A plant-hire firm needs a remote-controlled demolition robot with a hydraulic breaker. Its customers break out floors, walls and ceilings inside buildings, where a person with a hand breaker is at risk from falling rubble, dust and vibration. The operator stands clear and steers by radio.

The machine goes from one untrained crew to the next. It is dragged over rubble, left in the rain, lifted by whatever crane is there and greased irregularly. Wearing parts and hoses must be replaceable in a hire depot. The machine must reach work on every side without being moved, and hang level from a single hook. Loss of radio contact, or a stop control on the machine, must stop all powered motion.

It plugs into the site's 400 V three-phase, 32 A IEC 60309 socket. The firm's breaker has four M16 threads on a 170 x 96 mm rectangle and takes 45 l/min at 150 bar. Its hoses end in half-inch ISO 16028 couplings.

This is a premium product: hire days lost to repair cost more than a dearer machine. The maker is a builder of plant machinery with its own machining, fabrication, painting and assembly shops, and regular suppliers of castings, forgings, mouldings, gears, electronics and hydraulics.

| Need | Target or limit |
|---|---|
| Yearly volume | 250 |
| Mass with breaker, ready to work | at most 1,300 kg |
| Doorway to drive through | 900 mm clear width |
| Corridor in which it can set up | 2.1 m wide |
| Chisel reach from the swing axis | at least 3.4 m |
| Chisel height | at least 3.9 m |
| Heaviest tool, all round | 200 kg |
| Main drive | 15 kW |
| Travel | at least 2.5 km/h; 25° ramp |
| Surroundings | outdoors, -10 to 40 °C |

---

**Loads that the hire site sets**

The worst static case is a 200 kg tool at full reach. I take its centre 0.6 m beyond its pin and estimate the three arms at 80, 60 and 60 kg. That puts 9.3 kN·m on the swing axis: 9.81 x (200 x 3.42 + 60 x 2.41 + 60 x 1.39 + 80 x 0.46). With this tool the machine weighs about 1,285 kg.

**Decisions**

1. **Narrow to drive, wide to work.** Tracks filling the 900 mm doorway would put the tipping edge 0.45 m from the centre. A 200 kg tool centred at 3.0 m then overturns with 200 x 2.55 = 510 kg·m, against 1,100 x 0.45 = 495 kg·m, before the arms are counted. So the tracks stay narrow and four folding legs carry the machine at work. Their feet span 1,730 mm and hold the tracks 66 mm clear.

2. **Three arms, not two.** Two arms and a tilting tool can place the chisel at a given point and angle, but the elbow then has no choice of height. A third arm lets it stay under a ceiling. The links are 800, 1,240 and 810 mm. With arm one at its lowest, 38°, the chisel reaches 140 + 630 + 1,240 + 810 + 969 = 3,789 mm.

3. **Hydraulic joints.** The breaker needs oil anyway, so cylinders move the boom and legs. Cylinder 2 runs from the turret to arm two, not from arm one. When arm one swings from 38° to 90°, arm two then tilts only about 22° instead of 52°, which makes reaching out easier to steer. The price is that this cylinder's stroke does not bound the elbow. Two 15.9 mm stop plates do, and cylinder thrust against them loads the elbow pin with an estimated 195 kN. That pin is therefore 50 mm; the other 14 boom pins are 35 mm. At 250 bar a 70 mm cylinder shears a 35 mm pin, at its threaded end, with 96,200 / (2 x 845) = 57 N/mm². Its bending is still to be worked out.

4. **Joint strength at 200 bar, at the weak point of the travel.**

| Axis | Needs | Has |
|---|---|---|
| Arm one | 6.3 kN·m with arm two 25° down (8.3 less 2.0 carried by cylinder 2) | 51.8 kN x 180 mm = 9.3 |
| Arm two | 6.3 kN·m | 77 kN x 100 mm = 7.7 |
| Arm three | 3.0 kN·m | 77 kN x 102 mm = 7.9 |
| Tool tilt | 200 x 9.81 x 0.6 = 1.2 kN·m | 37.3 kN x 90 mm x 187/281 = 2.2 |
| Swing, floor tilted 10° | 9.3 x sin 10° = 1.6 kN·m | 2.1 (rated) |
| Leg, two feet carrying all | 6.3 kN x 555 mm = 3.5 kN·m | 47.5 kN x 92 mm = 4.4 |
| Each track, 25° ramp | 0.34 kN·m | 0.65 |

5. **Endless swing.** A post swung by a cylinder covers only part of a circle, and in a corridor the machine cannot turn to make up the rest. A 460 mm ball slewing ring with internal teeth turns without limit. Its 17-tooth pinion carries 446 N·m / 34 mm = 13 kN at the teeth; the motor's shaft bearings are rated for 20 kN. Its 750 N·m brake, closing on a moving boom, can load them with 22 kN, so a weaker brake or stronger bearings must be chosen. The boom valves ride in the turret, so only three oil lines, feed, return and sense, cross the rotary union. Valves in the chassis would send ten work lines through it.

6. **Rubber tracks.** They spread 1,151 kg over 2 x 828 x 150 mm, or 45 kPa, and cross rubble that would stop small wheels. A hydraulic cylinder tensions each idler. A 90 bar accumulator behind it holds to 9 N/mm² x 1,257 mm² = 11.3 kN, then yields to a jammed stone.

7. **Power from one socket.** A 15 kW motor draws 28 A through a soft starter. The 18 cm³ pump gives 18 x 2,930 = 52.7 l/min, enough for the breaker's 45 l/min (11.3 kW of oil power). Full flow at 200 bar would need 17.6 kW, so the pump has a power limiter and the boom slows under heavy load.

8. **Cooling a closed belly.** The motor's own fan draws outside air through a folded duct at the rear, sealed to its cowl by a foam ring. For an estimated 1.4 kW of loss and 0.10 m³/s, the air warms by 1,400 / (1.13 x 1,005 x 0.10) = 12 K.

9. **Stopping.** The stop button or a lost radio contact drops two contactors in series and the valves' supply. Load-holding valves then hold the cylinders, and spring-applied brakes hold the tracks and swing.

10. **Hire damage.** Boom pins have coned ends that spread a slit sleeve in each lug, taking out the play that would wear the bores. At the joints between arms and links they run in replaceable bronze bushes. How fast these wear when greased irregularly isn't shown; a wear test must set the interval. Steel channels cover the exposed rods of cylinders 2 and 4, and folded guards cover the leg cylinders.

11. **Ballast.** Five bolted 18 kg plates behind the rear legs add 90 x 1.73 / 3.19 = 49 kg of tipping capacity at the chisel, straight ahead.

**Making 250 a year**

- Frame, arms, legs and turret: S355 plate, laser-cut, bent and welded. This needs no casting patterns. Pivot bores and the slewing ring's seats are finished after welding, which would otherwise pull them out of line.
- Sprockets: cut from 12.7 mm wear steel. Idlers and rollers: turned C45 on taper roller bearings, shimmed at assembly.
- Boom and leg-hinge pins: turned 42CrMo4, journals induction-hardened and ground.
- Pinion: hobbed 42CrMo4, with a broached spline.
- Hood: two thermoformed ASA halves, 4.3 mm thick with 3° draft on the flanks. Injection tools this large would not pay at 250 sets.
- Control modules: milled aluminium cases with potted boards; chassis and turret use the same one.
- Bought: cylinders, motors, pump, valves, slewing ring, union, tracks, cooler, switchgear and breaker.

**Assembly and service**

1. Weld the frame; add trays, track units and front legs.
2. Fit union, slew motor, pinion and ring.
3. Raise the valve bank and power pack from below, each on its own belly plate.
4. Plumb the deep hoses while the frame is open above, then fit tank, cabinet, rear frame and rear legs.
5. Bolt on the turret; pin the boom from the base outward. The hoses for the breaker and cylinder 4 run through clamps beside arms one and two to bulkhead couplings on arm two.
6. Pressure-test, close the belly hatches, then fit covers and ballast.

For service, the pump hatch carries nothing and opens on pump, coupling, union and slew motor. Each hood half comes off with seven screws once the louvre's screws are slackened. Whether a depot can change the deep hoses through the hatches is to be tried; if not, the hatches must grow.

**Check against the brief**

| Target | Verdict |
|---|---|
| 250 a year | processes suit it; not costed |
| Mass 1,300 kg | met by estimate as drawn: 1,151 kg; add it up again with the longer legs and larger cylinders, then weigh the first machine |
| 900 mm doorway | met: 777 mm over the hood's screw heads; the longer legs must fold within that |
| 2.1 m corridor | met with the legs as drawn: 1.86 m while they swing; to be checked with the longer ones |
| Reach 3.4 m | met: 3.79 m |
| Height 3.9 m | met: 650 + 788 + 1,226 + 810 + 969 = 4,443 mm, with arm one at 100° |
| 200 kg tool all round | missed to the rear: the joints hold it, but it must stay within an estimated 3 m; front and sides to be tested. Sideways the feet hold 12.6 kN x 0.765 m = 9.6 kN·m against 9.3, too little margin: the legs must reach further out, and the rear pair be hinged at an angle so that its feet also stand further back, by distances to be worked out within the 2.1 m corridor |
| 15 kW from a 32 A socket | met: 28 A motor |
| Breaker's bolts, flow and couplings | met: M16 on 170 x 96 mm, 52.7 against 45 l/min, half-inch ISO 16028. Its pressure isn't shown: the valve caps it at 150 bar, so the hoses' loss must be worked out, and the cap and the tool port's 165 bar relief both raised by it |
| 2.5 km/h | met: 0.792 m a turn at one turn a second, 2.85 km/h, for 2 x 15 = 30 l/min of oil |
| 25° ramp | drive torque met; grip to be tested. Met at the ramp's foot, by 7 mm: it has risen (377 - 35) x tan 25° = 159 mm under the leg brackets' face plates, which hang 167 mm up, and (367 - 35) x tan 25° = 155 mm under the plates behind them, at 162 mm. Brackets that hung 139 mm up would run aground. The 7 mm are for new tracks: once 6 mm of the 16 mm treads have worn away, the brackets touch, so the tracks must be changed by then |
| -10 to 40 °C, outdoors | to be tested, with a heat run at 40 °C, a cold start at -10 °C and a soaking |
| Stop on radio loss or button | provided; to be tested |
| Level on one hook | to be tested; only with arm one right back and arm two raised 4°. Lug: 12.6 kN / 324 mm² = 39 N/mm² |

Trade-offs that remain:

- At full reach the chisel's tip should lift only about 70 kg (estimate).
- The rockers are cut from 19.05 mm plate. In 12.7 mm their inner edge would see an estimated 353 N/mm² at valve relief, against a 355 yield; now it sees 353 x 12.7 / 19.05 = 235 N/mm², for 2.7 kg more on the boom. Strain-gauge it first. Their bosses now stand only 22 - 19.05 = 3 mm proud, too little for a sound fillet weld, so the plates' holes must be bevelled 6 mm on the outside and the groove filled.
- One foot sinks above 9.8 kN, 78% of the machine's weight. The leg cylinders need a larger bore and thicker pins, sized to hold all 12.6 kN on one of the longer legs.
- Belly clearance on the tracks is only 65 mm; the firm must be asked whether its rubble allows that.
- No joint has an encoder; the operator aims by eye.

The model that follows doesn't have the longer legs, their larger cylinders and pins or the rear pair's angled hinges yet. No machine should go out on hire until all three are in, since without them it could tip over.

design.py (build123d, millimetres) builds the pieces and their assembly, and ends with product, the parts list, where each made piece names the folder of its shop programs. Part 1 of 6:

FILE: design.py
"""Tracked electro-hydraulic demolition robot of the one-tonne class, with breaker and rear ballast.

The slew axis is the z axis. The nose points to -x and the left side to -y. Boom pieces are drawn
with x along their link, y toward its back, and z across the boom.
"""
import functools
import math
from collections import defaultdict, namedtuple

from build123d import *


# ---------------------------------------------------------------- stock and fits
T3, T5, T6, T8, T10, T13, T16, T19, T25 = 3.04, 4.76, 6.35, 7.94, 9.53, 12.7, 15.88, 19.05, 25.4
CLEAR = {3: 3.2, 6: 6.6, 8: 9, 10: 11, 12: 13.5, 16: 17.5, 20: 22}
PITCH = {3: 0.5, 6: 1, 8: 1.25, 10: 1.5, 12: 1.75, 16: 2, 20: 2.5, 22: 1.5}
WELD_GAP, TUBE_WALL = 0.4, 3
LEAD_IN = 1
LEFT, RIGHT = -1, 1
HANDS = (LEFT, RIGHT)

# ---------------------------------------------------------------- pivots
Pivot = namedtuple("Pivot", "pin tip boss bush flange")  # diameters of the pin, its cones' tips, boss and tube, and the bush's seat and flange
PIVOT = Pivot(35, 28, 63.5, 42, 54)
ELBOW = Pivot(50, 43, 76.2, 57, 68)  # cylinder 2 against the stop loads it with 195 kN: 60 N/mm2 on the bushes, 240 in the pin
PIN_D, BOSS_D = PIVOT.pin, PIVOT.boss
PIN_PLAY, PIN_CONE, PIN_THREAD, BOSS_L, BOSS_PLAY = 0.08, 20, 26, 22, 0.2
BOSS_HOLE, ELBOW_HOLE = BOSS_D + WELD_GAP, ELBOW.boss + WELD_GAP
BUSH_TIGHT, BUSH_L, BUSH_FLANGE = 0.09, 30, 3
BUSH_PLAY = 0.08  # the bore closes to the pin's nominal size when it is pressed in
END_PLAY, NIPPLE_THREAD = 0.7, 6
WIDE, MIDDLE, NARROW = 72.5, 58, 48.5  # half the gap between two lugs
PIN_SUNK, SLEEVE_L, SLEEVE_DRAW, SLEEVE_CAP = 1, 17, 3, 5
EYE_D = 56
RAM_PIN_D, RAM_PIN_PLAY, RAM_PIN_THREAD, RAM_HEAD_D, RAM_HEAD_H = 25, 0.25, 19, 34, 5
RAM_HEAD_FLAT, GREASE_WAY, GREASE_WAY_PAST, NIPPLE_DEPTH, NIPPLE_SUNK, NIPPLE_SEAT_D = 13, 3, 2, 7, 4, 12.7
RAM_BOSS_D, RAM_BOSS_L = 44.45, 20

# ---------------------------------------------------------------- base frame
MID_X = 135  # middle of the tracks and of the outriggers
FRAME_HALF, FRAME_Y, FRAME_LOW, FRAME_CHIN, DECK_Z = 615, 215, 150, 195, 425
FRAME_IN = FRAME_Y - T8
FRAME_X = (MID_X - FRAME_HALF + T19, MID_X + FRAME_HALF - T19)
END_SCREWS_Y = (-150, 0, 150)
SEAT_Z, SEAT_D, REGISTER = 505, 470, 2
SEAT_TOP = SEAT_Z + T19 - REGISTER
SEAT_DRAIN = (170, 20)  # a slot across the union's well that reaches past its flange on both sides
SEAT_BEAM_X, SEAT_BEAM_H, HUMP_X = 185, 70, 205
CABLE_WAYS, CABLE_WAY_D = {"Valve cable grommet": (5, 472), "Bus cable grommet": (55, 462)}, 32
BELLY_X, HAND_HOLE_X, HAND_HOLE_Y = (-420, 660), (395, 545), 130
RAIL_W, LADDER_X, LADDER_Y, RUNG_Z, RUNG_PITCH, RUNGS = 30, 200, 164, 218, 24, 7
PUMP_HATCH_X, BELLY_SEAM = (-235, 222), 2
BELLY_SCREWS_X, HATCH_SCREWS_X = (-395, -260, -195, -20, 160, 245, 310, 630), (377, 563)
DECK_X = (-335, 675)
DECK_MID = sum(DECK_X) / 2
DECK_SCREWS = [(DECK_MID + dx, 388) for dx in (-450, -150, 150, 450)]
BEARERS_X, BEARER_W, BEARER_SCREWS_Y = (365, 560), 40, (-350, 320)

# ---------------------------------------------------------------- tracks
TRACK_W, TRACK_PITCH, TRACK_LINKS, SPROCKET_TEETH = 150, 72, 34, 11
TRACK_Y, AXLE_Z = 310, 222
WHEEL_R, CARCASS, TREAD, GUIDE_LUG = 116, 24, 16, 19
TRACK_SPAN = (TRACK_LINKS - SPROCKET_TEETH) * TRACK_PITCH / 2
CORD_R = SPROCKET_TEETH * TRACK_PITCH / math.tau
SPROCKET_X, IDLER_X = MID_X + TRACK_SPAN / 2, MID_X - TRACK_SPAN / 2
ROLLER_R = 60
ROLLER_Z = AXLE_Z - WHEEL_R + ROLLER_R
BEAM_X, BEAM_Y, BEAM_TOP, BEAM_WEB = (-255, 360), 370, 295, (186, 276)
BEAM_BOLTS = [(x, z) for x in (-220, 0, MID_X, 330) for z in (185, 265)]
BEAM_COVER_SCREWS = [(0, 226), (342, 205), (342, 247)]
DRUM_D, DRUM_BOLT_R, DRIVE_PILOT, DRIVE_BOLT_R, MOTOR_FLAT = 140, 81, 110, 70, 45
RIM_W, HUB_W, HUB_D = 26, 68, 76
BEARING, CONE_W, CUP_W = (25, 52, 16.25), 15, 13  # ISO 355 taper roller bearing 30205
BEARING_TIGHT, AXLE_TIGHT, BEARING_PLAY = 0.016, 0.006, 0.1  # a ground M6 seat, a k5 axle, and the pair's end play
BEARING_GAP, FORK_GAP, FORK_H, FORK_REACH, ROLLER_REACH = 20, 72, 60, 200, 104
AXLE_COLLAR, AXLE_SPIGOT, AXLE_THREAD, AXLE_SHORT = 31, 20, 20, 0.5
SHIM = (25.1, 35, 0.5)  # DIN 988, as drawn for bearings of nominal width
CONE_FACE = (BEARING_GAP + BEARING_PLAY) / 2 + BEARING[2]
COLLAR_W = 2 * (CONE_FACE - CONE_W - SHIM[2])
SEAL = (32, 52, 7)  # DIN 3760 AS
SPACER_RING = (BEARING[0] + 0.05, SEAL[0], FORK_GAP / 2 - CONE_FACE - SHIM[2])
FORK_PLAY, END_WASHER_T = 2, 4
GUIDES_X, BULKHEAD_X, TENSION_PORT_X, TENSION_SCREWS, TENSION_TRAVEL = (-128, -98), 60, 35, (-15, 15), (-10, 30)
TENSION_BORE, TENSION_OIL = 40, 1  # N/mm2; less the return spring, 530 N in each strand and 11 mm of sag
JAWS_X = -228

# ---------------------------------------------------------------- outriggers, as (across, up)
LEG_STATION, BRACKET_HALF = 730, 51
LEG_PIVOT, RAM_BASE, RAM_END = (210, 305), (165, 440), (700, 115)
RAM_PIN_TOP = BRACKET_HALF + RAM_HEAD_H
BRACKET_BOLTS = [(y, z) for y in (-60, 60) for z in (260, 380)]
BRACKET_TOP, BRACKET_LOW = 478, 228  # low edge clear of a 25 degree ramp's foot when the machine stands on its tracks
HOSE_WAYS, HOSE_WAY_D, HOSE_PAIR = [(-120, 290), (120, 290)], 60, 9
SPACER_L, SPACER_BORE = LEG_STATION + BRACKET_HALF - FRAME_HALF, 19.05
LEG_SLOPE, LEG_DEPTH, LEG_TAPER = 32.5, 62, 2.8
LEG_BACK, LEG_TIP, LEG_FLAT, LEG_BEVEL = -290, 125, 25, 30
SOLE_Z, PAD_H = 33, 25.06
FOOT_Y, FOOT_L, PAD_SCREWS = 765, 200, [(x, y) for x in (-75, 75) for y in (-58, 58)]
GUARD_RISE, GUARD_SCREWS = 89, (55, 80)
LEG_SWING = 110

# ---------------------------------------------------------------- power pack
MOUNT_H, MOTOR_FOOT_T = 20, 16
MOTOR_Z = FRAME_LOW + MOUNT_H + 132  # IEC 132 frame
MOTOR_X, PUMP_X = 225, 103
MOTOR_FEET = [(MOTOR_X + 89 + dx, y) for dx in (0, 178) for y in (-108, 108)]
MOTOR_BOLT_R = 82.5  # IEC B14 face, spigot 130
MOTOR_L, COWL_L, COWL_D, COWL_RIM, COWL_WALL = 425, 100, 240, 25, 1.5
GRILLE_D, GRILLE_T, GRILLE_PITCH, GRILLE_BAR = 170, 5, 10, 2
FAN_X, FAN_D, FAN_W, FAN_HUB, FAN_WALL, FAN_BLADES = 355, 190, 45, 56, 3, 7
DUCT_X, DUCT_HALF, DUCT_Z, DUCT_RELIEF, DUCT_NOTCH = BELLY_X[1] - T3, 110, (FRAME_LOW + 1, 412), 2, 4
COWL_SEAL_D, COWL_SEAL_T = 195, 10
SAE_A_PILOT, SAE_A_BOLTS = 82.55, (-53.2, 53.2)  # SAE J744 A flange
TANK_X, TANK_Y, TANK_TOP = (230, 328, 470, 672), (-336, -245, -172, -150, 165), 665  # an L that leaves the cooler's fan free
TANK_PLAN = [(TANK_X[a], TANK_Y[b]) for a, b in ((2, 4), (1, 4), (1, 3), (0, 1), (0, 0), (3, 0), (3, 2), (2, 2))]
BAFFLE, BAFFLE_H = [(TANK_X[1] + T3, -15), (400, -15), (400, -255), (520, -255)], 205
SHELF_Z = DECK_Z + T6
FILTER_AT, FILTER_TURN, BREATHER_AT, MANHOLE_AT, SUMP_AT = (399, 50), -60, (436, -75), (590, -254), (630, -295)
SENDER_AT, SUCTION_AT, DRAIN_AT, GLASS_AT = (126, 549), (-98, 468), (102, 468), (540, 630)
MANHOLE_D, MANHOLE_RING, MANHOLE_SCREWS = 110, 150, 6
Flange = namedtuple("Flange", "reach r bore")
TANK_PORT, FILTER_SEAT = Flange(30, 20, 26), Flange(56, 48, 72)
VALVE_PITCH, VALVE_HALF, VALVE_H, PORT_L, RETURN_FLATS = 40, 45, 75, 20, 32  # the return line has G3/4 ports
BASE_SECTIONS, BOOM_SECTIONS = 7, 5
BASE_VALVE_X = -310
COOLER_Z, COOLER_MOUNTS = 630, [(y, z) for y in (-140, 140) for z in (485, 775)]

# ---------------------------------------------------------------- electrics
CABINET_X, CABINET_Y, CABINET_TOP, RAIN_LIP = (275, 670), (180, 353), 645, 10
CABINET_MID = sum(CABINET_X) / 2
TIE_MOUNTS, TIE_MOUNT_H = [(x, y) for y in (250, 215) for x in (310, 560)], 6  # on the cabinet's roof
DOOR_Z, DOOR_LAND, DOOR_END_LAND, DOOR_PITCH, GASKET_T = (452, 641), 22, 12, 175, 6
DOOR_SCREWS = [(CABINET_MID + k * DOOR_PITCH, z - s * DOOR_LAND / 2) for k in (-1, 0, 1) for s, z in zip(HANDS, DOOR_Z)]
GEAR_Z, GEAR_DEPTH, GEAR_GAP, GEAR_OFF, END_STOP_W = 545, 75, 1, 2.5, 6
DIN_RAIL, DIN_RAIL_L = (35, 27, 7.5, 1), 382  # IEC 60715 top-hat rail: across the brims, across the crown, height, sheet
GEAR_WIDTHS = {"Power supply": 60, "Circuit protector": 18, "Safety relay": 22.5, "Soft starter": 45, "Phase relay": 17.5,
               "Reversing contactor": 90, "Line contactor": 45, "Fuse terminals": 25, "Main switch": 35}  # from the front
GEAR_ROW = sum(GEAR_WIDTHS.values()) + GEAR_GAP * (len(GEAR_WIDTHS) - 1)
GEAR_X = {name: CABINET_MID - GEAR_ROW / 2 + sum(list(GEAR_WIDTHS.values())[:k]) + k * GEAR_GAP + w / 2 for k, (name, w) in enumerate(GEAR_WIDTHS.items())}
GEAR_Y = CABINET_Y[0] + T3 + GEAR_OFF
EARTH_BAR, EARTH_BAR_AT, EARTH_BAR_SCREWS, CLOSED_NUT_H = (104, 12, 14), (470, 315), 44, 13
SWITCH_AT, SWITCH_SHAFT, SWITCH_REACH, SWITCH_OPENING = (GEAR_X["Main switch"], 520), 8, 82, 62
EARTH_STUD, EARTH_WASHER = (580, 451), 0.7
CABINET_BOND, FRAME_BOND, GROMMET_HOLE = (270, 452), (110, 455), 20
TOP_GLANDS = {(612, 314): "Power gland", (560, 322): "Control gland"}
END_GLANDS = {(314, 575): "Power gland", (318, 495): "Control gland", (320, 529): "Control gland"}
CASE, CASE_BOLTS = (150, 104, 24), [(x, y) for x in (-67, 67) for y in (-42, 42)]
BOARD, BOARD_Z, BOARD_SCREWS = (112, 88, 1.6), 9, [(x, y) for x in (-52, 52) for y in (-34, 34)]
SOCKETS = {"J1": (-37, -33), "J2": (-13, -33), "J3": (13, -33), "J5": (37, -33), "J4": (-21, 33), "J6": (20, 33), "J7": (39, 33)}
PIN_PITCH, PIN_HOLE, HEADER_WALL, HEADER_H, HEADER_DEPTH = 4.5, 1.8, 2, 22, 14  # Deutsch DT
STATUS_LAMP = (8, 6)
BUS = ["VALVES", "GND", "CANH", "+24V", "GND", "CANL"]
SPOOLS = range(1, BASE_SECTIONS + 2)
SOCKET_NETS = {"J1": ["VALVES", "GND", "+24V", "GND"], "J2": ["RADIO" if net == "+24V" else net for net in BUS], "J3": BUS,
               "J4": [*(f"B{k}" for k in SPOOLS), "GND", "GND", *(f"A{k}" for k in reversed(SPOOLS))],
               "J5": ["SENSORS", "AIN2", "GND", "AIN1"], "J6": ["OUT1", "GND"], "J7": ["OUT2", "GND"]}  # by cavity number
MODULE_AT, RADIO_AT, ACCUMULATOR_AT, ACCUMULATOR_FOOT = (150, 300), (-30, 300), (-250, 280), 48

# ---------------------------------------------------------------- hood
HOOD_X, HOOD_Y, HOOD_LOW, HOOD_DRAFT, HOOD_R = (-412, 712), 385, 431, 3, 30
HOOD_WALL, PANEL_WALL = 4.3, 3
HAT_BRIM, SLEEVE_D, COVER_HOLE = 1.5, 9, 12  # the holes leave the plastic room to grow in the sun
HOOD_RIDGE = [(-450, 564), (230, 688), (600, 878), (760, 893)]
HOOD_SHOULDER = [(-250, 376, 572), (700, 369, 730), (650, 175, 884)]
HOOD_WELL_R = 330
HOOD_WINDOW = [(-34, 579), (8, 515), (405, 515), (405, 643)]  # room for the side panel's dish
VENT_X, VENT_HALF = 520, 125
PANEL_EDGE = [(-166, 385, 478), (420, 385, 478), (480, 382, 540), (657, 381, 566), (666, 372, 732), (674, 192, 873), (598, 190, 868),
              (513, 212, 833), (340, 272, 747), (165, 328, 679), (0, 341, 649), (-265, 325, 601)]  # x, half width, z
PANEL_DISH = [(-15, 574), (15, 524), (395, 524), (395, 630)]
HOOD_SCREWS, TRAY_RIM, TRAY_LOW_RIM = [(-180, 462), (230, 462)], 485, 448
FLANK_SCREWS, NOSE_AT, NOSE_SCREW_Y = [(681, 465), (681, 645)], 103, 55
SHOULDER_AT, SHOULDER_SCREWS = (680, 310), (-13, 13)  # the pair lies across the shoulder, clear of its rounded rim
LOUVRE_SCREWS, LOUVRE_SLOT = [(s, y) for s in (-60, 115) for y in (-143, 143)], 15
REAR_X = 713
STAY_SCREWS, CROSS_RIB_Z, ROOT_HALF = [(703, 362), (703, 402)], 750, 64
HOOP_D, HOOP_R, HOOP_PATH = 31.75, 80, [(-305, 445), (-240, 925), (240, 925), (305, 445)]
CABLE_ARM_Z, CABLE_ARM_L, CABLE_ARM_RISE = 868, 450, 6
CABLE_ARM_SCREWS = [(y, z) for y in (-52, 52) for z in (796, 857)]
CABLE_Z, BEACON_X, BEACON_LEAD, STOP_AT, PLUG_AT = 840, 160, (14, 807), (112, 840), (1350, 0, 640)

# ---------------------------------------------------------------- slew drive
SLEW = -11
MODULE, RING_TEETH, PINION_TEETH, BACKLASH = 4, 80, 17, 0.25
PINION_X = -MODULE * (RING_TEETH - PINION_TEETH) / 2
PINION_W, PINION_HUB, PINION_RECESS, PINION_LIFT = 48, 38, 43, 2
PINION_BORE, SPLINES, SPLINE_W, SPLINE_TOP = 28, 6, 7, 17  # ISO 14 spline 6 x 28 x 34
SAE_B_PILOT, SAE_B_BOLTS, PILOT_PLAY, SLEW_FLANGE_T = 101.6, (-73, 73), 0.05, 18  # SAE J744 B flange
RING_D, RACE_R, RING_H, RING_BOLTS = 460, 194, 56, 12
OUTER_BOLT_R, INNER_BOLT_R = 212, 179
KEY_HOLE_D, KEY_HOLE_ANGLE, TEETH_NIPPLE = 25, -95, (-70, -122)
UNION_D, UNION_HEAD_D, UNION_FLANGE_T, UNION_SCREWS = 70, 90, 14, [(x, y) for x in (-45, 45) for y in (-45, 45)]

# ---------------------------------------------------------------- turret
TURRET_Z = SEAT_TOP + RING_H
FLOOR_Z = TURRET_Z - REGISTER + T16
TURRET_R, SKIRT_R, SKIRT_HALF, SKIRT_SEAM, SKIRT_LAP, SKIRT_TOP = 310, 305, 112, 685, 12, 825
SKIRT_SLOT, SKIRT_SLOT_RISE, SKIRT_SLOTS = (28, 6), 16, range(-105, 106, 7)
SKIRT_TABS, TAB_R = (-100, -25, 25, 100), 282
CAGE_Y, CAGE_D, CAGE_R = 215, 22.225, 45
CAGE_PATH = [(-165, FLOOR_Z + T5), (-165, 700), (-228, 790), (-228, 912), (110, 969), (250, 936), (185, 800), (185, FLOOR_Z + T5)]
POST_X, POST_Y = CAGE_PATH[0][0] + CAGE_D / 2, (125, 232)
POST_SCREWS_Y, POST_FOOT = (165, 210), 36
POST_UNIT, LAMP_AT = (178, 745), (165, 865)
CAGE_FOOT_SCREW = (150, 235)
BOOM_VALVE_AT, VALVE_STAND_FOOT, VALVE_STAND_SCREWS = (20, 175, 755), 100, [(x, y) for x in (-14, -68) for y in (150, 200)]

# ---------------------------------------------------------------- boom: the turret's points as (forward, up), the others in their link
FOOT, CYL1_BASE, CYL2_BASE = (140, 650), (-100, 705), (270, 640)
ARM1, ARM2, ARM3 = 800, 1240, 810
POSE = {"arm one": 100, "arm two": 15.5, "arm three": -87, "tool": -72}  # above the forward horizontal
HORN, HORN_R, ELBOW_R, ARM1_SHIN = (862, 122), 50, 56, (640, -68)
ELBOW_SWING, ELBOW_FACES = (-50, 66), ((95, 150), (75, 118))  # where the stops bear along arm one's edges
CYL2_END, CYL3_BASE = (244, -28), (480, -96)
HEEL, CYL4_BASE, ROCKER_PIVOT = (161, -134), (-22, 144), (720, 27)
ROCKER, CYL4_END, LINK = 300, (198, 55), 200
HOLDER_PIN, HOLDER_FACE, TOOL_AXIS = (110, 175), 250, 108
ARM1_HALF, ARM2_HALF, ARM3_HALF, LINK_HALF = 65, WIDE + T8, NARROW + T6, 45
BREAKER_L, CHISEL_OUT, CHISEL_D = 535, 165, 45
BREAKER_BOLTS = [(a, b) for a in (-85, 0, 85) for b in (-48, 48) if a]
TURRET_CLAMP, ARM1_CLAMP, ARM2_CLAMP = (15, 755, 90), (538, -8, 125), (348, -12, 90)  # place, and the way of the row of hoses
CLAMP, CLAMP_SCREWS, CLAMP_H, CLAMP_HOSES = (106, 36, 4), (-41, 41), 36, [(-17, 22), (5, 13), (22, 13)]
COUPLING_X, COUPLING_Z, TOOL_LINE, TILT_LINE = 1010, 125, -78, -12
BULKHEADS = {"Tool coupling": (TOOL_LINE, 22), "Bulkhead union": (TILT_LINE, 16)}  # ISO 8434-1 15L and 8S
ROOF_X, ROOF_Y, LIFTING_X, LIFTING_EYE = (930, 1190), 52, 760, 48
Ram = namedtuple("Ram", "bore rod closed stroke base_gap end_gap pin side nipples", defaults=[()])  # nipples: their ways in the base's and the rod's eye
CYL1 = Ram(70, 40, 645, 375, WIDE, NARROW, PIN_D, -1, (80, 0))
CYL2 = Ram(70, 40, 620, 440, WIDE, WIDE, PIN_D, 1, (-90, 110))
CYL3 = Ram(70, 40, 575, 370, WIDE, NARROW, PIN_D, 1, (-120, -105))
CYL4 = Ram(60, 35, 575, 360, NARROW, WIDE, PIN_D, -1, (-140, 80))
LEG_RAM = Ram(55, 30, 394, 236, BRACKET_HALF - RAM_BOSS_L, BRACKET_HALF - RAM_BOSS_L, RAM_PIN_D, -1)  # greased through its pins; closed, it is the folded leg's stop
EYE_PAD = EYE_D / 2 + 1  # the nipple's seat, between the eye's two bushes
ROD_GUARD_RISE, ROD_GUARD_HALF, ROD_GUARD_SCREWS = 50, 44, [(-22, -16), (-22, 16)]
TILT_GUARD_RISE, TILT_GUARD_SCREWS = 67, (70, 130)

# ---------------------------------------------------------------- ballast
BALLAST_TUBE, BALLAST_CORNER, BALLAST_ROOT_Z, BALLAST_RUN = 76.2, 9.5, 375, 135
BALLAST_PLATES, BALLAST_BOLTS = 5, [(-130, 570), (130, 570)]


# ================================================================ drawing aids
Eye = namedtuple("Eye", "x y r")
X, Y, Z = Vector(1, 0, 0), Vector(0, 1, 0), Vector(0, 0, 1)
CUT = Mode.SUBTRACT


def polar(r, angle):
    return Vector(r * math.cos(math.radians(angle)), r * math.sin(math.radians(angle)))


def heading(a, b):
    way = Vector(b) - Vector(a)
    return math.degrees(math.atan2(way.Y, way.X))


def tan(angle):
    return math.tan(math.radians(angle))


def circle_of(r, count, start=0, about=(0, 0)):
    return [tuple(Vector(about) + polar(r, start + k * 360 / count))[:2] for k in range(count)]


def frame(origin=(0, 0, 0), z=Z, x=None):
    return Location(Plane(origin, x_dir=x, z_dir=z))


def point(place, *xyz):
    return (place * Pos(*xyz)).position


def direction(place, way):
    return point(place, *way) - place.position


def rounded_corner(before, at, after, r):
    """Start, middle and end of the arc that rounds a corner."""
    a, b = (before - at).normalized(), (after - at).normalized()
    half = math.acos(a.dot(b)) / 2
    return at + a * (r / math.tan(half)), at + (a + b).normalized() * (r / math.sin(half) - r), at + b * (r / math.tan(half))


class Outline(BaseSketchObject):
    """A closed outline through corners (x, y) or (x, y, fillet). With Eyes, which it wraps, it runs anticlockwise."""

    def __init__(self, *corners, mode=Mode.ADD):
        centres = [Vector(*tuple(c)[:2]) for c in corners]
        radii = [c.r if isinstance(c, Eye) else 0 for c in corners]
        sides, turns, edges = [], [], []
        for a, ra, b, rb in zip(centres, radii, centres[1:] + centres[:1], radii[1:] + radii[:1]):
            out = heading(a, b) - math.degrees(math.acos((ra - rb) / (b - a).length))
            sides.append((a + polar(ra, out), b + polar(rb, out), out))
        for k, (corner, centre) in enumerate(zip(corners, centres)):
            (before, arrive, out0), (leave, after, out1) = sides[k - 1], sides[k]
            if isinstance(corner, Eye):
                turns.append((arrive, centre + polar(corner.r, out0 + (out1 - out0) % 360 / 2), leave))
            elif len(tuple(corner)) > 2 and tuple(corner)[2]:
                turns.append(rounded_corner(before, centre, after, corner[2]))
            else:
                turns.append((centre,))
        for k, turn in enumerate(turns):
            edges.append(Edge.make_line(turns[k - 1][-1], turn[0]))
            if len(turn) > 1:
                edges.append(Edge.make_three_point_arc(*turn))
        face = Face(Wire(edges))
        super().__init__(face if face.normal_at().Z > 0 else -face, mode=mode)


def window(x0, x1, y0, y1, r=0, mode=Mode.ADD):
    Outline((x0, y0, r), (x1, y0, r), (x1, y1, r), (x0, y1, r), mode=mode)


def holes(places, d):
    with Locations(*[tuple(p)[:2] for p in places]):
        Circle(d / 2, mode=CUT)


def block(x0, x1, y0, y1, z0, z1, r=0, mode=Mode.ADD):
    box = Solid.make_box(abs(x1 - x0), abs(y1 - y0), abs(z1 - z0), Plane((min(x0, x1), min(y0, y1), min(z0, z1))))
    add(box.fillet(r, box.edges()) if r else box, mode=mode)


def round_bar(start, way, length, d, mode=Mode.ADD):
    add(Solid.make_cylinder(d / 2, length, Plane(start, z_dir=way)), mode=mode)


def bores(places, way, depth, d):
    add([Solid.make_cylinder(d / 2, depth, Plane(p, z_dir=way)) for p in places], mode=CUT)


def nipple(start, way, length=PORT_L, flats=19):
    """The hexagon of a hose fitting or of a screw head, at one place or a list of them."""
    hexagon = Face(Wire.make_polygon(circle_of(flats / math.sqrt(3), 6)))
    add([Solid.extrude(Plane(at, z_dir=way) * hexagon, Vector(way) * length) for at in (start if isinstance(start, list) else [start])])


def blind_thread(start, way, size, depth, drilled=0):
    """A tapped hole, with the tap drill's run-out and point."""
    r, drilled = (size - PITCH[size]) / 2, drilled or depth + 3 * PITCH[size]
    section = [(0, 0), (size / 2, 0), (size / 2, depth), (r, depth), (r, drilled), (0, drilled + r / tan(59))]
    add(Plane(start, z_dir=way) * Solid.revolve(Face(Wire.make_polygon([(a, 0, b) for a, b in section])), 360, Axis.Z), mode=CUT)


def turned(*section):
    """A piece of revolution about z, from the corners (radius, z) of its section."""
    with BuildPart() as piece:
        with BuildSketch(Plane.XZ):
            Outline(*section)
        revolve(axis=Axis.Z)
    return piece.part


def ring_section(bore, outside, z0, z1, c=LEAD_IN):
    a, b = bore / 2, outside / 2
    return (a + c, z0), (b - c, z0), (b, z0 + c), (b, z1 - c), (b - c, z1), (a + c, z1), (a, z1 - c), (a, z0 + c)


def bent_tube(corners, d, wall, r):
    with BuildPart() as tube:
        with BuildLine() as path:
            FilletPolyline(*corners, radius=r)
        with BuildSketch(Plane(corners[0], x_dir=Z, z_dir=Vector(corners[1]) - Vector(corners[0]))):
            Circle(d / 2)
            Circle(d / 2 - wall, mode=CUT)
        sweep(path=path.wire())
    return tube.part


class Bend:
    """A bend in a flat blank. The planes of the underside meet at `corner`, measured from `origin` along `way`; what lies beyond folds up."""

    def __init__(self, corner, angle, t, way=0, span=(-1500, 1500), origin=(0, 0), r=None):
        self.angle, self.t, self.span = angle, t, span
        self.r = r or round(t * (2 if t < 6 else 2.4))
        self.k = 0.38 if self.r <= t else 0.43 if self.r <= 3 * t else 0.5
        self.allowance = math.radians(abs(angle)) * (self.r + self.k * t)
        self.setback = (self.r + t * (angle > 0)) * tan(abs(angle) / 2)
        self.start = corner - self.setback
        self.end = self.start + self.allowance
        self.axes = Pos(*origin) * Rot(0, 0, way)

    def past(self, distance):
        """Where a place that lies so far beyond the corner is in the blank."""
        return self.end - self.setback + distance

    def flat(self, along, across):
        return tuple(point(self.axes, along, across))[:2]

    def turn(self, share=1):
        """Carries the blank, from that share of the bend on, to its folded place."""
        centre = self.r + self.t if self.angle > 0 else -self.r
        return self.axes * Pos(self.start, 0, centre) * Rot(0, -self.angle * share, 0) * Pos(-self.start - self.allowance * share, 0, -centre) * self.axes.inverse()

    def zone(self):
        return Face(Wire.make_polygon([self.flat(self.start, self.span[0]), self.flat(self.end, self.span[0]), self.flat(self.end, self.span[1]), self.flat(self.start, self.span[1])]))

    def knuckle(self, strip):
        """The bent metal for one strip of the blank in this bend's zone."""
        corners = [point(self.axes.inverse(), *v) for v in strip.vertices()]
        (a0, a1), (b0, b1) = ((min(ys), max(ys)) for ys in ([c.Y for c in corners if abs(c.X - x) < 0.01] for x in (self.start, self.end)))

        def section(share):
            x, y0, y1 = self.start + self.allowance * share, a0 + (b0 - a0) * share, a1 + (b1 - a1) * share
            return Wire.make_polygon([point(self.turn(share) * self.axes, x, y, z) for y, z in ((y0, 0), (y1, 0), (y1, self.t), (y0, self.t))])

        if abs(a0 - b0) + abs(a1 - b1) > 0.001:
            return Solid.make_loft([section(k / 6) for k in range(7)])
        axis = Axis(point(self.axes, self.start, 0, self.r + self.t if self.angle > 0 else -self.r), direction(self.axes, -Y if self.angle > 0 else Y))
        return Solid.revolve(Face(section(0)), abs(self.angle), axis)


def folded(blank, t, bends, base=(0, 0)):
    """Sheet metal: the blank, thickened and bent. Bends are listed from the face at `base` outward."""
    face = blank.face()
    flats = Compound([face]).cut(*[b.zone() for b in bends]).faces()
    places = {min(range(len(flats)), key=lambda k: flats[k].distance_to((*base, 0))): Location()}
    with BuildPart() as sheet:
        knuckles = []
        for bend in bends:
            for strip in (face & bend.zone()).faces():
                beside = [k for k, flat in enumerate(flats) if flat.distance_to(strip) < 0.001]
                root = next(places[k] for k in beside if k in places)
                places.update({k: root * bend.turn() for k in beside if k not in places})
                knuckles.append(root * bend.knuckle(strip))
        add(knuckles + [place * Solid.extrude(flats[k], Z * t) for k, place in places.items()])
    piece = sheet.part
    piece.blank, piece.gauge, piece.bends, piece.base = face, t, bends, base
    piece.facets = [(flats[k], place) for k, place in places.items()]
    return piece


def tooth_flank(teeth, r0, r1, thin):
    """Points on the involute flank of a tooth that lies on +x, from radius r0 to r1."""
    base_r = MODULE * teeth / 2 * math.cos(math.radians(20))

    def involute(r):
        a = math.acos(min(base_r / r, 1))
        return math.tan(a) - a

    half = (math.pi / 2 - thin / MODULE) / teeth + involute(MODULE * teeth / 2)
    return [polar(r, math.degrees(half - involute(r))) for r in (r0 + (r1 - r0) * k / 6 for k in range(7))]


def gear_outline(teeth, root_r, tip_r, thin):
    start = max(root_r, MODULE * teeth / 2 * math.cos(math.radians(20)))
    flank, edges = tooth_flank(teeth, start, tip_r, thin), []
    for k in range(teeth):
        rise, fall, following = ([Vector(p.X, s * p.Y).rotate(Axis.Z, n * 360 / teeth) for p in flank] for s, n in ((-1, k), (1, k), (-1, k + 1)))
        feet = [p.normalized() * root_r for p in (fall[0], fall[0] + following[0], following[0])]
        edges += [Edge.make_spline(rise), Edge.make_three_point_arc(rise[-1], polar(tip_r, k * 360 / teeth), fall[-1]), Edge.make_spline(fall[::-1]), Edge.make_three_point_arc(*feet)]
        if start > root_r:
            edges += [Edge.make_line(fall[0], feet[0]), Edge.make_line(feet[2], following[0])]
    return Face(Wire(edges))


# ================================================================ the list of pieces
PIECES, TAPPED = {}, {}
S355, S235, C45, ALLOY, WEAR = "structural steel S355", "mild steel S235", "steel C45", "alloy steel 42CrMo4", "wear steel 450 HB"
ORANGE, DARK, GREY, BLACK, YELLOW, SILVER = "#ee4f27 paint", "#45464c paint", "#777d8c paint", "#1b1c1e paint", "#dcb93f paint", "#9197a0 paint"


def made(name, material, finish):
    def listed(make):
        PIECES[name] = {"folder": make.__name__.removeprefix("make_"), "material": material, "finish": finish}
        return functools.cache(make)
    return listed


def bought(name, what, finish, grams, tapped=(), **more):
    def listed(make):
        make = functools.cache(make)
        PIECES[name] = {"bought": what, "finish": finish, "grams": grams, **more}
        if tapped:
            TAPPED[name] = make, tapped
        return make
    return listed


def tapped_holes(piece, sizes):
    """The holes of a piece that have the diameters of those metric threads."""
    found = []
    for face in piece.faces().filter_by(GeomType.CYLINDER):
        rims = [e for e in face.edges().filter_by(GeomType.CIRCLE) if e.is_closed]
        if len(rims) == 2 and round(2 * rims[0].radius, 2) in sizes and face.normal_at(rims[0] @ 0.5).dot(rims[0].arc_center - rims[0] @ 0.5) > 0:
            size = round(2 * rims[0].radius)
            a, b = (rim.arc_center for rim in rims)
            if piece.solid().is_inside(a + (a - b).normalized() * 0.5 + (rims[0] @ 0.5 - a) * 0.97):
                a, b = b, a
            found.append({"male": False, "d": size, "pitch": PITCH[size], "from": list(a), "to": list(b)})
    return found


# ================================================================ base frame: welded from plate, as a casting this long fits no mill here
@made("Frame side", S355, DARK)
def make_frame_side():
    x0, x1 = FRAME_X
    with BuildPart() as plate:
        with BuildSketch():
            Outline((x0, FRAME_CHIN), (BELLY_X[0], FRAME_LOW), (BELLY_X[1], FRAME_LOW), (x1, FRAME_CHIN), (x1, DECK_Z),
                    (HUMP_X + 35, DECK_Z, 25), (HUMP_X, SEAT_Z), (-HUMP_X, SEAT_Z), (-HUMP_X - 35, DECK_Z, 25), (x0, DECK_Z))
            holes(pair((0, SEAT_Z), polar(OUTER_BOLT_R, 75).X), 26)  # run-out for the tap
            holes(BEAM_BOLTS + circle_of(DRIVE_BOLT_R, 4, 45, (SPROCKET_X, AXLE_Z)), CLEAR[12])
            holes([(SPROCKET_X, AXLE_Z)], DRIVE_PILOT + 2)
            holes([(TENSION_PORT_X, AXLE_Z)], 36)
            holes(DECK_SCREWS + STAY_SCREWS, 8)
            holes([FRAME_BOND], 6)
            holes(CABLE_WAYS.values(), CABLE_WAY_D)
        extrude(amount=T8)
    return plate.part


@made("Frame end", S355, DARK)
def make_frame_end():
    with BuildPart() as plate:
        with BuildSketch():
            window(-FRAME_Y, FRAME_Y, 190, DECK_Z)
            holes(BRACKET_BOLTS, 16)
            holes(HOSE_WAYS, HOSE_WAY_D)
        extrude(amount=T19)
        for y in END_SCREWS_Y:
            blind_thread((y, DECK_Z, T19 / 2), -Y, 8, 19)
    return plate.part


@made("Socket plate", S355, DARK)
def make_socket_plate():
    """Locates the spacers of an outrigger bracket. The faces under them stay bare, so that the 10.9 screws hold a leg's torque without slip."""
    (y0, z0), *_, (y1, z1) = BRACKET_BOLTS
    with BuildPart() as plate:
        with BuildSketch():
            Outline(Eye(y0, z0, 36), Eye(y1, z0, 36), Eye(y1, z1, 36), Eye(y0, z1, 36))
            holes(HOSE_WAYS, HOSE_WAY_D + 12)  # room for the hose bushes' flanges
            holes(BRACKET_BOLTS, RAM_BOSS_D + WELD_GAP)
        extrude(amount=T8)
    return plate.part


@made("Ring seat", S355, DARK)
def make_ring_seat():
    """The ring's face and spigot and the motor's pilot are cut in one set-up on the welded frame, and so fix the gears' centres.
    Water that runs down the union's spindle leaves by the slot, below the gears."""
    with BuildPart() as plate:
        with BuildSketch():
            Circle(SEAT_D / 2)
            holes(circle_of(OUTER_BOLT_R, RING_BOLTS, 15) + [(PINION_X, y) for y in SAE_B_BOLTS], 12)
            holes([(0, 0)], UNION_HEAD_D + 4)
            SlotOverall(*SEAT_DRAIN, rotation=90, mode=CUT)
            holes(UNION_SCREWS, 8)
            holes([(PINION_X, 0)], SAE_B_PILOT)
        extrude(amount=T19)
        with BuildSketch(Plane.XY.offset(T19)):
            Circle(SEAT_D / 2)
            Circle(RACE_R, mode=CUT)
        extrude(amount=-REGISTER, mode=CUT)
    return plate.part


@made("Seat beam", S355, DARK)
def make_seat_beam():
    """Carries the ring's front and rear, where the boom's moment enters, to the frame's sides."""
    with BuildPart() as plate:
        with BuildSketch():
            window(-FRAME_IN, FRAME_IN, SEAT_Z - SEAT_BEAM_H, SEAT_Z)
        extrude(amount=T13)
    return plate.part


def belly_rail(x0, x1):
    with BuildPart() as plate:
        with BuildSketch():
            window(x0, x1, -RAIL_W / 2, RAIL_W / 2)
            holes([(x, 0) for x in BELLY_SCREWS_X + HATCH_SCREWS_X if x0 < x < x1], 8)
        extrude(amount=T10)
    return plate.part


@made("Belly rail", S355, DARK)
def make_belly_rail():
    return belly_rail(BELLY_X[0], HAND_HOLE_X[0])


@made("Rear belly rail", S355, DARK)
def make_rear_belly_rail():
    return belly_rail(HAND_HOLE_X[1], BELLY_X[1])


def rubber_bush(hole, t, openings, d):
    """Lines a cut hole in a plate."""
    r = hole / 2 + 0.3
    with BuildPart() as bush:
        add(turned((0, -t - 3), (r - 1.5, -t - 3), (r, -t - 1), (r, 0), (r + 4, 0), (r + 4, 3, 2), (0, 3)))
        if openings:
            bores([(*p, 3) for p in openings], -Z, t + 6, d)
    return bush.part


@bought("Hose bush", "slit rubber bush 60 for two hoses 11", "black rubber", 85, material="rubber NBR")
def make_hose_bush():
    return rubber_bush(HOSE_WAY_D, T19, pair((0, 0), HOSE_PAIR), 11)


@bought("Hose grommet", "open rubber grommet 60 x 50", "black rubber", 20, material="rubber NBR")
def make_hose_grommet():
    return rubber_bush(HOSE_WAY_D, T10, [(0, 0)], HOSE_WAY_D - 10)


@bought("Valve cable grommet", "slit rubber grommet 32 for cable 11", "black rubber", 13, material="rubber NBR")
def make_valve_cable_grommet():
    return rubber_bush(CABLE_WAY_D, T8, [(0, 0)], 10.7)


@bought("Bus cable grommet", "slit rubber grommet 32 for cable 8", "black rubber", 14, material="rubber NBR")
def make_bus_cable_grommet():
    return rubber_bush(CABLE_WAY_D, T8, [(0, 0)], 8.1)


@made("Hose ladder", S235, DARK)
def make_hose_ladder():
    foot = Bend(-FRAME_LOW - T10, 90, T3, way=-90)
    with BuildSketch() as blank:
        window(-22, 22, -foot.past(FRAME_IN - LADDER_Y), RUNG_Z + RUNGS * RUNG_PITCH, 5)
        with Locations(*[(0, RUNG_Z + (k - 0.5) * RUNG_PITCH) for k in range(RUNGS + 1)]):
            SlotOverall(24, 12, mode=CUT)
    return folded(blank.sketch, T3, [foot], base=(0, RUNG_Z))


def valve_feet(sections):
    return [(s * (sections * VALVE_PITCH / 2 + 18), y) for s in HANDS for y in (-30, 30)]


BASE_VALVE = Pos(BASE_VALVE_X, 0, FRAME_LOW) * Rot(0, 0, 90)
BASE_VALVE_FEET = [tuple(point(BASE_VALVE, *p))[:2] for p in valve_feet(BASE_SECTIONS)]
VALVE_PLATE_X, MOTOR_PLATE_X = (BELLY_X[0], PUMP_HATCH_X[0] - BELLY_SEAM), (PUMP_HATCH_X[1] + BELLY_SEAM, BELLY_X[1])


def belly_screws(x0, x1, row=BELLY_SCREWS_X):
    return [(x, hand * (FRAME_IN - RAIL_W / 2)) for x in row if x0 < x < x1 for hand in HANDS]


HATCH_SCREWS = belly_screws(*MOTOR_PLATE_X, HATCH_SCREWS_X)


def belly_blank(x0, x1):
    window(x0, x1, -FRAME_Y + 1, FRAME_Y - 1, 6)
    holes(belly_screws(x0, x1), CLEAR[8] + 1)


@made("Valve plate", S355, DARK)
def make_valve_plate():
    with BuildPart() as plate:
        with BuildSketch():
            belly_blank(*VALVE_PLATE_X)
            holes(BASE_VALVE_FEET, CLEAR[8] + 1)
        extrude(amount=T5)
    return plate.part


@made("Pump hatch", S355, DARK)
def make_pump_hatch():
    """Carries nothing. It opens the bay under pump, regulator, coupling, union and slew motor, which come out through it, the slew motor first."""
    with BuildPart() as plate:
        with BuildSketch():
            belly_blank(*PUMP_HATCH_X)
            holes([(-150, 0)], 20)  # drain
        extrude(amount=T5)
    return plate.part


@made("Belly plate", S355, DARK)
def make_belly_plate():
    with BuildPart() as plate:
        with BuildSketch():
            belly_blank(*MOTOR_PLATE_X)
            holes(HATCH_SCREWS, CLEAR[8] + 1)
            holes(MOTOR_FEET, CLEAR[10])
            holes([(600, 0)], 20)  # drain
            for hand in HANDS:  # hand holes under the track motors' ports and screws
                window(*HAND_HOLE_X, hand * HAND_HOLE_Y, hand * (FRAME_Y + 20), 15, CUT)
        extrude(amount=T6)
    return plate.part


@made("Belly hatch", S355, DARK)
def make_belly_hatch():
    half = (HATCH_SCREWS_X[1] - HATCH_SCREWS_X[0]) / 2
    with BuildPart() as plate:
        with BuildSketch():
            window(-half - 15, half + 15, HAND_HOLE_Y - 8, FRAME_Y - 1, 8)
            holes(pair((0, FRAME_IN - RAIL_W / 2), half), CLEAR[8] + 1)
        extrude(amount=T5)
    return plate.part

@made("Nose plate", S355, DARK)
def make_nose_plate():
    with BuildPart() as plate:
        with BuildSketch():
            window(MID_X - FRAME_HALF - 6, -385, -FRAME_Y, FRAME_Y, 10)
            holes([(FRAME_X[0] - T19 / 2, y) for y in END_SCREWS_Y], CLEAR[8])
        extrude(amount=T5)
    return plate.part


def hood_side(z, grow=0):
    """Half the hood's width at that height."""
    return HOOD_Y - (z - HOOD_LOW) * tan(HOOD_DRAFT) + grow


def side_tray(hand, screws, openings=()):
    """The tray over a track, drawn for the right side: one flange down to the frame, one up to the hood, which is low before the cabinet's door."""
    down = Bend(-FRAME_Y - T5, -90, T5, way=-90)
    up = Bend(hood_side(DECK_Z - T5, -HOOD_WALL), 90 + HOOD_DRAFT, T5, way=90)
    rise = lambda z: up.past((z - DECK_Z + T5) / math.cos(math.radians(HOOD_DRAFT)))
    half = DECK_X[1] - DECK_MID
    with BuildSketch() as blank:
        window(-half, half, -down.past(50), rise(TRAY_RIM), 8)
        low = CABINET_X[0] - 12 if hand == RIGHT else DECK_X[1] - 20
        window(hand * (low - DECK_MID), hand * (half + 20), rise(TRAY_LOW_RIM), rise(TRAY_RIM) + 20, 8, CUT)
        holes([(x - DECK_MID, -down.past(DECK_Z - T5 - z)) for x, z in DECK_SCREWS], CLEAR[8] + 1)
        holes([(hand * (x - DECK_MID), rise(z - HOOD_WALL * tan(HOOD_DRAFT))) for x, z in HOOD_SCREWS], CLEAR[6] + 1)
        for places, size in screws:
            holes(places, CLEAR[size] + 0.5)
        for at, d in openings:
            holes([at], d)
    return folded(blank.sketch, T5, [down, up], base=(0, 270))


def pair(at, dx, dy=0):
    return [(at[0] + s * dx, at[1] + s * dy) for s in HANDS]


TRAY_UNIT_SCREWS = {hand: pair((ACCUMULATOR_AT[0], hand * ACCUMULATOR_AT[1]), ACCUMULATOR_FOOT) for hand in HANDS}
TRAY_UNIT_SCREWS[RIGHT] += [(MODULE_AT[0] + x, MODULE_AT[1] + y) for x, y in CASE_BOLTS] + pair(RADIO_AT, 60)


@made("Left tray", S355, DARK)
def make_left_tray():
    return side_tray(LEFT, [([(DECK_MID - x, -BEARER_SCREWS_Y[0]) for x in BEARERS_X], 8), ([(DECK_MID - x, -y) for x, y in TRAY_UNIT_SCREWS[LEFT]], 6)],
                     [((DECK_MID - SUMP_AT[0], -SUMP_AT[1]), 56)])


@made("Right tray", S355, DARK)
def make_right_tray():
    return side_tray(RIGHT, [([(x - DECK_MID, BEARER_SCREWS_Y[1]) for x in BEARERS_X], 8), ([(x - DECK_MID, y) for x, y in TRAY_UNIT_SCREWS[RIGHT]], 6)])


# ================================================================ track units
@made("Track plate", S355, DARK)
def make_track_plate():
    with BuildPart() as plate:
        with BuildSketch():
            Outline((BEAM_X[0], 160, 10), (420, 160, 60), Eye(SPROCKET_X, AXLE_Z, 92), (420, BEAM_TOP + 8), (BEAM_X[0], BEAM_TOP + 8, 6))
            holes(BEAM_BOLTS, 12)
            holes(circle_of(DRIVE_BOLT_R, 4, 45, (SPROCKET_X, AXLE_Z)), CLEAR[12])
            holes([(SPROCKET_X, AXLE_Z)], DRIVE_PILOT + 0.5)
            holes([(TENSION_PORT_X, AXLE_Z)], 36)
        extrude(amount=T13)
    return plate.part


def track_beam(hand):
    """Drawn from inside: the outer web lies flat, x runs along the machine on the right side and against it on the left."""
    low, high = BEAM_WEB
    bevel = BEAM_TOP - high
    upper = Bend(high, 45, T5, way=90)
    top = Bend(upper.past(bevel * math.sqrt(2)), 45, T5, way=90)
    lower = Bend(-low, 45, T5, way=-90)
    inward = lambda y: top.past(BEAM_Y - bevel - y)
    (x0, x1), edge, hem, s = BEAM_X, inward(FRAME_Y + T13), -lower.past(32), hand
    notch = -lower.start + 4
    with BuildSketch() as blank:
        Outline(*[(s * x, *rest) for x, *rest in [
            (x0, hem, 6), (MID_X - 55, hem), (MID_X - 55, notch, 3), (MID_X + 55, notch, 3), (MID_X + 55, hem), (x1, hem, 6), (x1, edge), (x0, edge),
            (x0, inward(TRACK_Y - 17)), (-150, inward(TRACK_Y - 17), 5), (-150, inward(TRACK_Y + 17), 5), (x0, inward(TRACK_Y + 17)),
            (x0, upper.start - 1), (x0 - 35, 245, 15), (x0 - 35, 207, 15), (x0, -lower.start + 1)]])
        window(s * 20, s * 320, 211, 245, 12, CUT)
        holes([(s * x, z) for x, z in BEAM_COVER_SCREWS], CLEAR[6] + 0.5)
    return folded(blank.sketch, T5, [upper, top, lower], base=(-s * 100, AXLE_Z))


@made("Left track beam", S355, DARK)
def make_left_track_beam():
    return track_beam(LEFT)


@made("Right track beam", S355, DARK)
def make_right_track_beam():
    return track_beam(RIGHT)


@made("Beam cover", S235, DARK)
def make_beam_cover():
    with BuildPart() as plate:
        with BuildSketch():
            window(-14, BEAM_X[1] - 4, 195, 257, 6)
            holes(BEAM_COVER_SCREWS, CLEAR[6])
        extrude(amount=T3)
    return plate.part


def beam_web():
    """A cross wall of the track beam, about the track's middle plane."""
    inner, outer, top = FRAME_Y + T13 - TRACK_Y, BEAM_Y - T5 - TRACK_Y, BEAM_TOP - T5
    Outline((inner, 176), (outer - 18, 176), (outer, 194), (outer, top - 23), (outer - 23, top), (inner, top))


@made("Fork guide", S355, DARK)
def make_fork_guide():
    with BuildPart() as plate:
        with BuildSketch():
            beam_web()
            with Locations((0, AXLE_Z)):
                Rectangle(FORK_GAP + 2 * T8 + FORK_PLAY, FORK_H + FORK_PLAY, mode=CUT)
        extrude(amount=T8)
    return plate.part


def fork_jaw(side):
    """Carries one leg of the fork beside the idler's hub."""
    with BuildPart() as plate:
        add(make_fork_guide())
        split(bisect_by=Plane((side * FORK_GAP / 2, 0, 0), z_dir=side * X))
    return plate.part


@made("Inner fork jaw", S355, DARK)
def make_inner_fork_jaw():
    return fork_jaw(-1)


@made("Outer fork jaw", S355, DARK)
def make_outer_fork_jaw():
    return fork_jaw(1)


@made("Beam bulkhead", S355, DARK)
def make_beam_bulkhead():
    with BuildPart() as plate:
        with BuildSketch():
            beam_web()
            holes([(y, AXLE_Z) for y in TENSION_SCREWS], CLEAR[8])
        extrude(amount=T8)
    return plate.part


@made("Roller wall", S355, DARK)
def make_roller_wall():
    """Two of these hold the roller's legs between them, and tie them to the track plate and the beam."""
    with BuildPart() as plate:
        with BuildSketch():
            beam_web()
            window(-FORK_GAP / 2, FORK_GAP / 2, ROLLER_Z - 20, ROLLER_Z + ROLLER_R + 12, 12, CUT)
        extrude(amount=T8)
    return plate.part


def fork_leg(reach):
    """The wheel's load presses the axle's spigot into the bottom of the slot."""
    with BuildPart() as plate:
        with BuildSketch():
            Outline(Eye(0, 0, FORK_H / 2), (reach, -FORK_H / 2), (reach, FORK_H / 2))
            with Locations((-FORK_H / 2, 0)):
                SlotCenterToCenter(FORK_H, AXLE_SPIGOT + 0.2, mode=CUT)
        extrude(amount=T8)
    return plate.part


@made("Idler fork leg", S355, DARK)
def make_idler_fork_leg():
    return fork_leg(FORK_REACH)


@made("Roller fork leg", S355, DARK)
def make_roller_fork_leg():
    return fork_leg(ROLLER_REACH)


@made("Fork bridge", S355, DARK)
def make_fork_bridge():
    with BuildPart() as plate:
        with BuildSketch():
            Rectangle(FORK_H, FORK_GAP)
            holes([(0, 0)], CLEAR[10])
        extrude(amount=T13)
    return plate.part


def wheel_section(r):
    seat, c = (BEARING[1] - BEARING_TIGHT) / 2, LEAD_IN
    half = [(seat - 4, BEARING_GAP / 2), (seat, BEARING_GAP / 2), (seat, HUB_W / 2 - c), (seat + c, HUB_W / 2), (HUB_D / 2 - c, HUB_W / 2),
            (HUB_D / 2, HUB_W / 2 - c), (HUB_D / 2, RIM_W / 2 + 2), (HUB_D / 2 + 2, RIM_W / 2), (r - 2, RIM_W / 2), (r, RIM_W / 2 - 2)]
    return half + [(a, -z) for a, z in reversed(half)]


@made("Idler", C45, DARK)
def make_idler():
    return turned(*wheel_section(WHEEL_R))


@made("Track roller", C45, DARK)
def make_track_roller():
    return turned(*wheel_section(ROLLER_R))


AXLE_HALF = FORK_GAP / 2 + T8 - AXLE_SHORT


@made("Wheel axle", C45, "zinc steel")
def make_wheel_axle():
    """Ends and shoulders stop short, so that the bolts clamp legs, spacers, cones and shims against the collar."""
    with BuildPart() as axle:
        Cylinder(AXLE_SPIGOT / 2, 2 * AXLE_HALF)
        Cylinder((BEARING[0] + AXLE_TIGHT) / 2, FORK_GAP - 2 * AXLE_SHORT)
        rims = axle.edges().filter_by(GeomType.CIRCLE)
        chamfer([*rims.group_by(SortBy.RADIUS)[-1], rims.sort_by(Axis.Z)[0], rims.sort_by(Axis.Z)[-1]], LEAD_IN)
        Cylinder(AXLE_COLLAR / 2, COLLAR_W)
        for s in HANDS:
            blind_thread((0, 0, s * AXLE_HALF), -s * Z, 10, AXLE_THREAD)
    return axle.part


@made("Axle spacer", "stainless steel 304", "steel")
def make_axle_spacer():  # the seal's lips run on its ground outside
    bore, outside, length = SPACER_RING
    return turned(*ring_section(bore, outside, 0, length, 0.5))


@bought("Bearing shim", "shim ring DIN 988 25 x 35, chosen from 0.1 to 1 mm in steps of 0.05", "steel", 1.8, material="spring steel")
def make_bearing_shim():
    """Each wheel's bearings are gauged in their hub. The shims at the collar, 0.5 to 0.9, set 0.03 to 0.1 of end play; the outer ones fill the rest of the fork's gap."""
    bore, outside, t = SHIM
    return turned((bore / 2, 0), (outside / 2, 0), (outside / 2, t), (bore / 2, t))


@bought("Axle washer", "shaft end washer 11 x 36 x 4", "zinc steel", 29, material=S235)
def make_axle_washer():
    return turned(*ring_section(CLEAR[10], 36, 0, END_WASHER_T, 0.5))


WHEEL_BEARING = "taper roller bearing 30205, 25 x 52 x 16.25, packed with grease"


def raceway(z):
    return 21 + z * tan(14)


@bought("Bearing inner ring", WHEEL_BEARING, "steel", 102, material=ALLOY)
def make_bearing_inner_ring():
    """The cone with its rollers; z = 0 is the back of the cup."""
    a, z0, z1 = BEARING[0] / 2, CONE_FACE - CONE_W - BEARING_GAP / 2, CONE_FACE - BEARING_GAP / 2
    return turned((a, z0, 0.5), (raceway(z0) - 0.05, z0), (raceway(CUP_W) - 0.05, CUP_W), (19, z1), (a, z1, 1))


@bought("Bearing outer ring", WHEEL_BEARING, "steel", 48, material=ALLOY)
def make_bearing_outer_ring():
    return turned((raceway(0), 0), (BEARING[1] / 2, 0, 1), (BEARING[1] / 2, CUP_W), (raceway(CUP_W), CUP_W))


@bought("Wheel seal", "radial shaft seal with dust lip, DIN 3760 AS 32 x 52 x 7", "black rubber", 14, material="rubber NBR")
def make_wheel_seal():
    a, b, w = SEAL[0] / 2, SEAL[1] / 2 + 0.1, SEAL[2]
    return turned((a, 1), (a + 3, 1), (a + 3, w - 2), (b - 2, w - 2), (b - 2, 0), (b - 0.5, 0), (b, 1), (b, w), (a, w), (a, w - 1), (a + 1.2, w - 2.5), (a, 2.5))


TRACK_MOTOR = "hydraulic wheel motor 250 cm3, 200 bar, 650 N m, with counterbalance valve and spring-applied disc brake 850 N m, released by its own shuttle valve"


@bought("Track motor", TRACK_MOTOR, BLACK, 11000, tapped=(12,), material="ductile iron")
def make_track_motor():
    with BuildPart() as motor:
        round_bar((0, 0, -60), Z, 60, DRIVE_PILOT)
        block(-60, -MOTOR_FLAT, -40, 40, -60, -26, mode=CUT)  # port face
        round_bar((0, 0, -60), -Z, 22, 2 * MOTOR_FLAT - 2)  # brake
        nipple([(x, y, -82) for x, y in circle_of(34, 6)], -Z, 4, 10)
        round_bar((0, 0, 0), Z, 16, 166)
        round_bar((0, 0, 16), Z, 100, 100)
        round_bar((0, 0, 60), Z, 20, 116)
        bores(circle_of(DRIVE_BOLT_R, 4, 45), Z, 16, 12)
    return motor.part


SPROCKET_SEAT = TRACK_Y - T13 / 2 - FRAME_Y - T13


@bought("Track motor hub", TRACK_MOTOR, BLACK, 6000, tapped=(8,), material="ductile iron")
def make_track_motor_hub():
    with BuildPart() as hub:
        round_bar((0, 0, 18), Z, 134, DRUM_D)
        fillet(hub.edges().sort_by(Axis.Z)[-1], 6)
        round_bar((0, 0, SPROCKET_SEAT), -Z, 14, 184)
        round_bar((0, 0, 18), Z, 99, 100.1, CUT)
        round_bar((0, 0, 59.95), Z, 20.1, 116.1, CUT)
        round_bar((0, 0, 149), Z, 3, 112, CUT)
        nipple([(x, y, 149) for x, y in circle_of(42, 6)], Z, 5, 13)
        nipple((0, 0, 149), Z, 5, 22)
        bores([(x, y, SPROCKET_SEAT) for x, y in circle_of(DRUM_BOLT_R, 8)], -Z, 14, 8)
    return hub.part


@made("Sprocket", WEAR, DARK)
def make_sprocket():
    tooth = [(WHEEL_R - 2, -17, 8), (WHEEL_R + 22, -6, 4), (WHEEL_R + 22, 6, 4), (WHEEL_R - 2, 17, 8)]
    with BuildPart() as plate:
        with BuildSketch():
            Outline(*[(*tuple(Vector(x, y).rotate(Axis.Z, 90 + k * 360 / SPROCKET_TEETH))[:2], r) for k in range(SPROCKET_TEETH) for x, y, r in tooth])
            Circle(WHEEL_R)
            holes([(0, 0)], DRUM_D + 0.5)
            holes(circle_of(DRUM_BOLT_R, 8), CLEAR[8])
        extrude(amount=T13)
    return plate.part


def on_track(run):
    """A place on the track's inner face, so far along its cord from the top of the sprocket; y points outward."""
    wrap = math.pi * CORD_R
    lap, run = divmod(run, wrap + TRACK_SPAN)
    return Rot(0, 0, 180 * lap) * Pos(TRACK_SPAN / 2, 0) * Rot(0, 0, -math.degrees(min(run, wrap) / CORD_R)) * Pos(max(run - wrap, 0), WHEEL_R)


@bought("Rubber track", "rubber track 150 x 72 x 34 with steel cord and forged links", "#3b3c3a rubber", 17000, material="rubber NR")
def make_rubber_track():
    links = lambda shift: Locations(*[on_track((k + shift) * TRACK_PITCH) for k in range(TRACK_LINKS)])
    with BuildPart() as track:
        with BuildSketch():
            SlotCenterToCenter(TRACK_SPAN, 2 * (WHEEL_R + CARCASS))
            SlotCenterToCenter(TRACK_SPAN, 2 * WHEEL_R, mode=CUT)
        extrude(amount=TRACK_W / 2, both=True)
        with BuildSketch(), links(0.5):
            Outline((-19, CARCASS - 4), (19, CARCASS - 4), (12, CARCASS + TREAD), (-12, CARCASS + TREAD))
        extrude(amount=TRACK_W / 2 - 3, both=True)
        for start in (RIM_W / 2 + 2, -RIM_W / 2 - 20):
            with BuildSketch(Plane.XY.offset(start)), links(0.5):
                Outline((-7, -GUIDE_LUG), (7, -GUIDE_LUG), (16, 2), (-16, 2))
            extrude(amount=18)
        with BuildSketch(), links(0):
            window(-21, 21, -4, CARCASS + 2)
        extrude(amount=9, both=True, mode=CUT)
    return track.part


TENSIONER = "hydraulic track tension cylinder 40/30 x 40, single-acting with return spring"
TENSIONER_L, TENSIONER_BASE = BULKHEAD_X - IDLER_X - FORK_REACH, 32
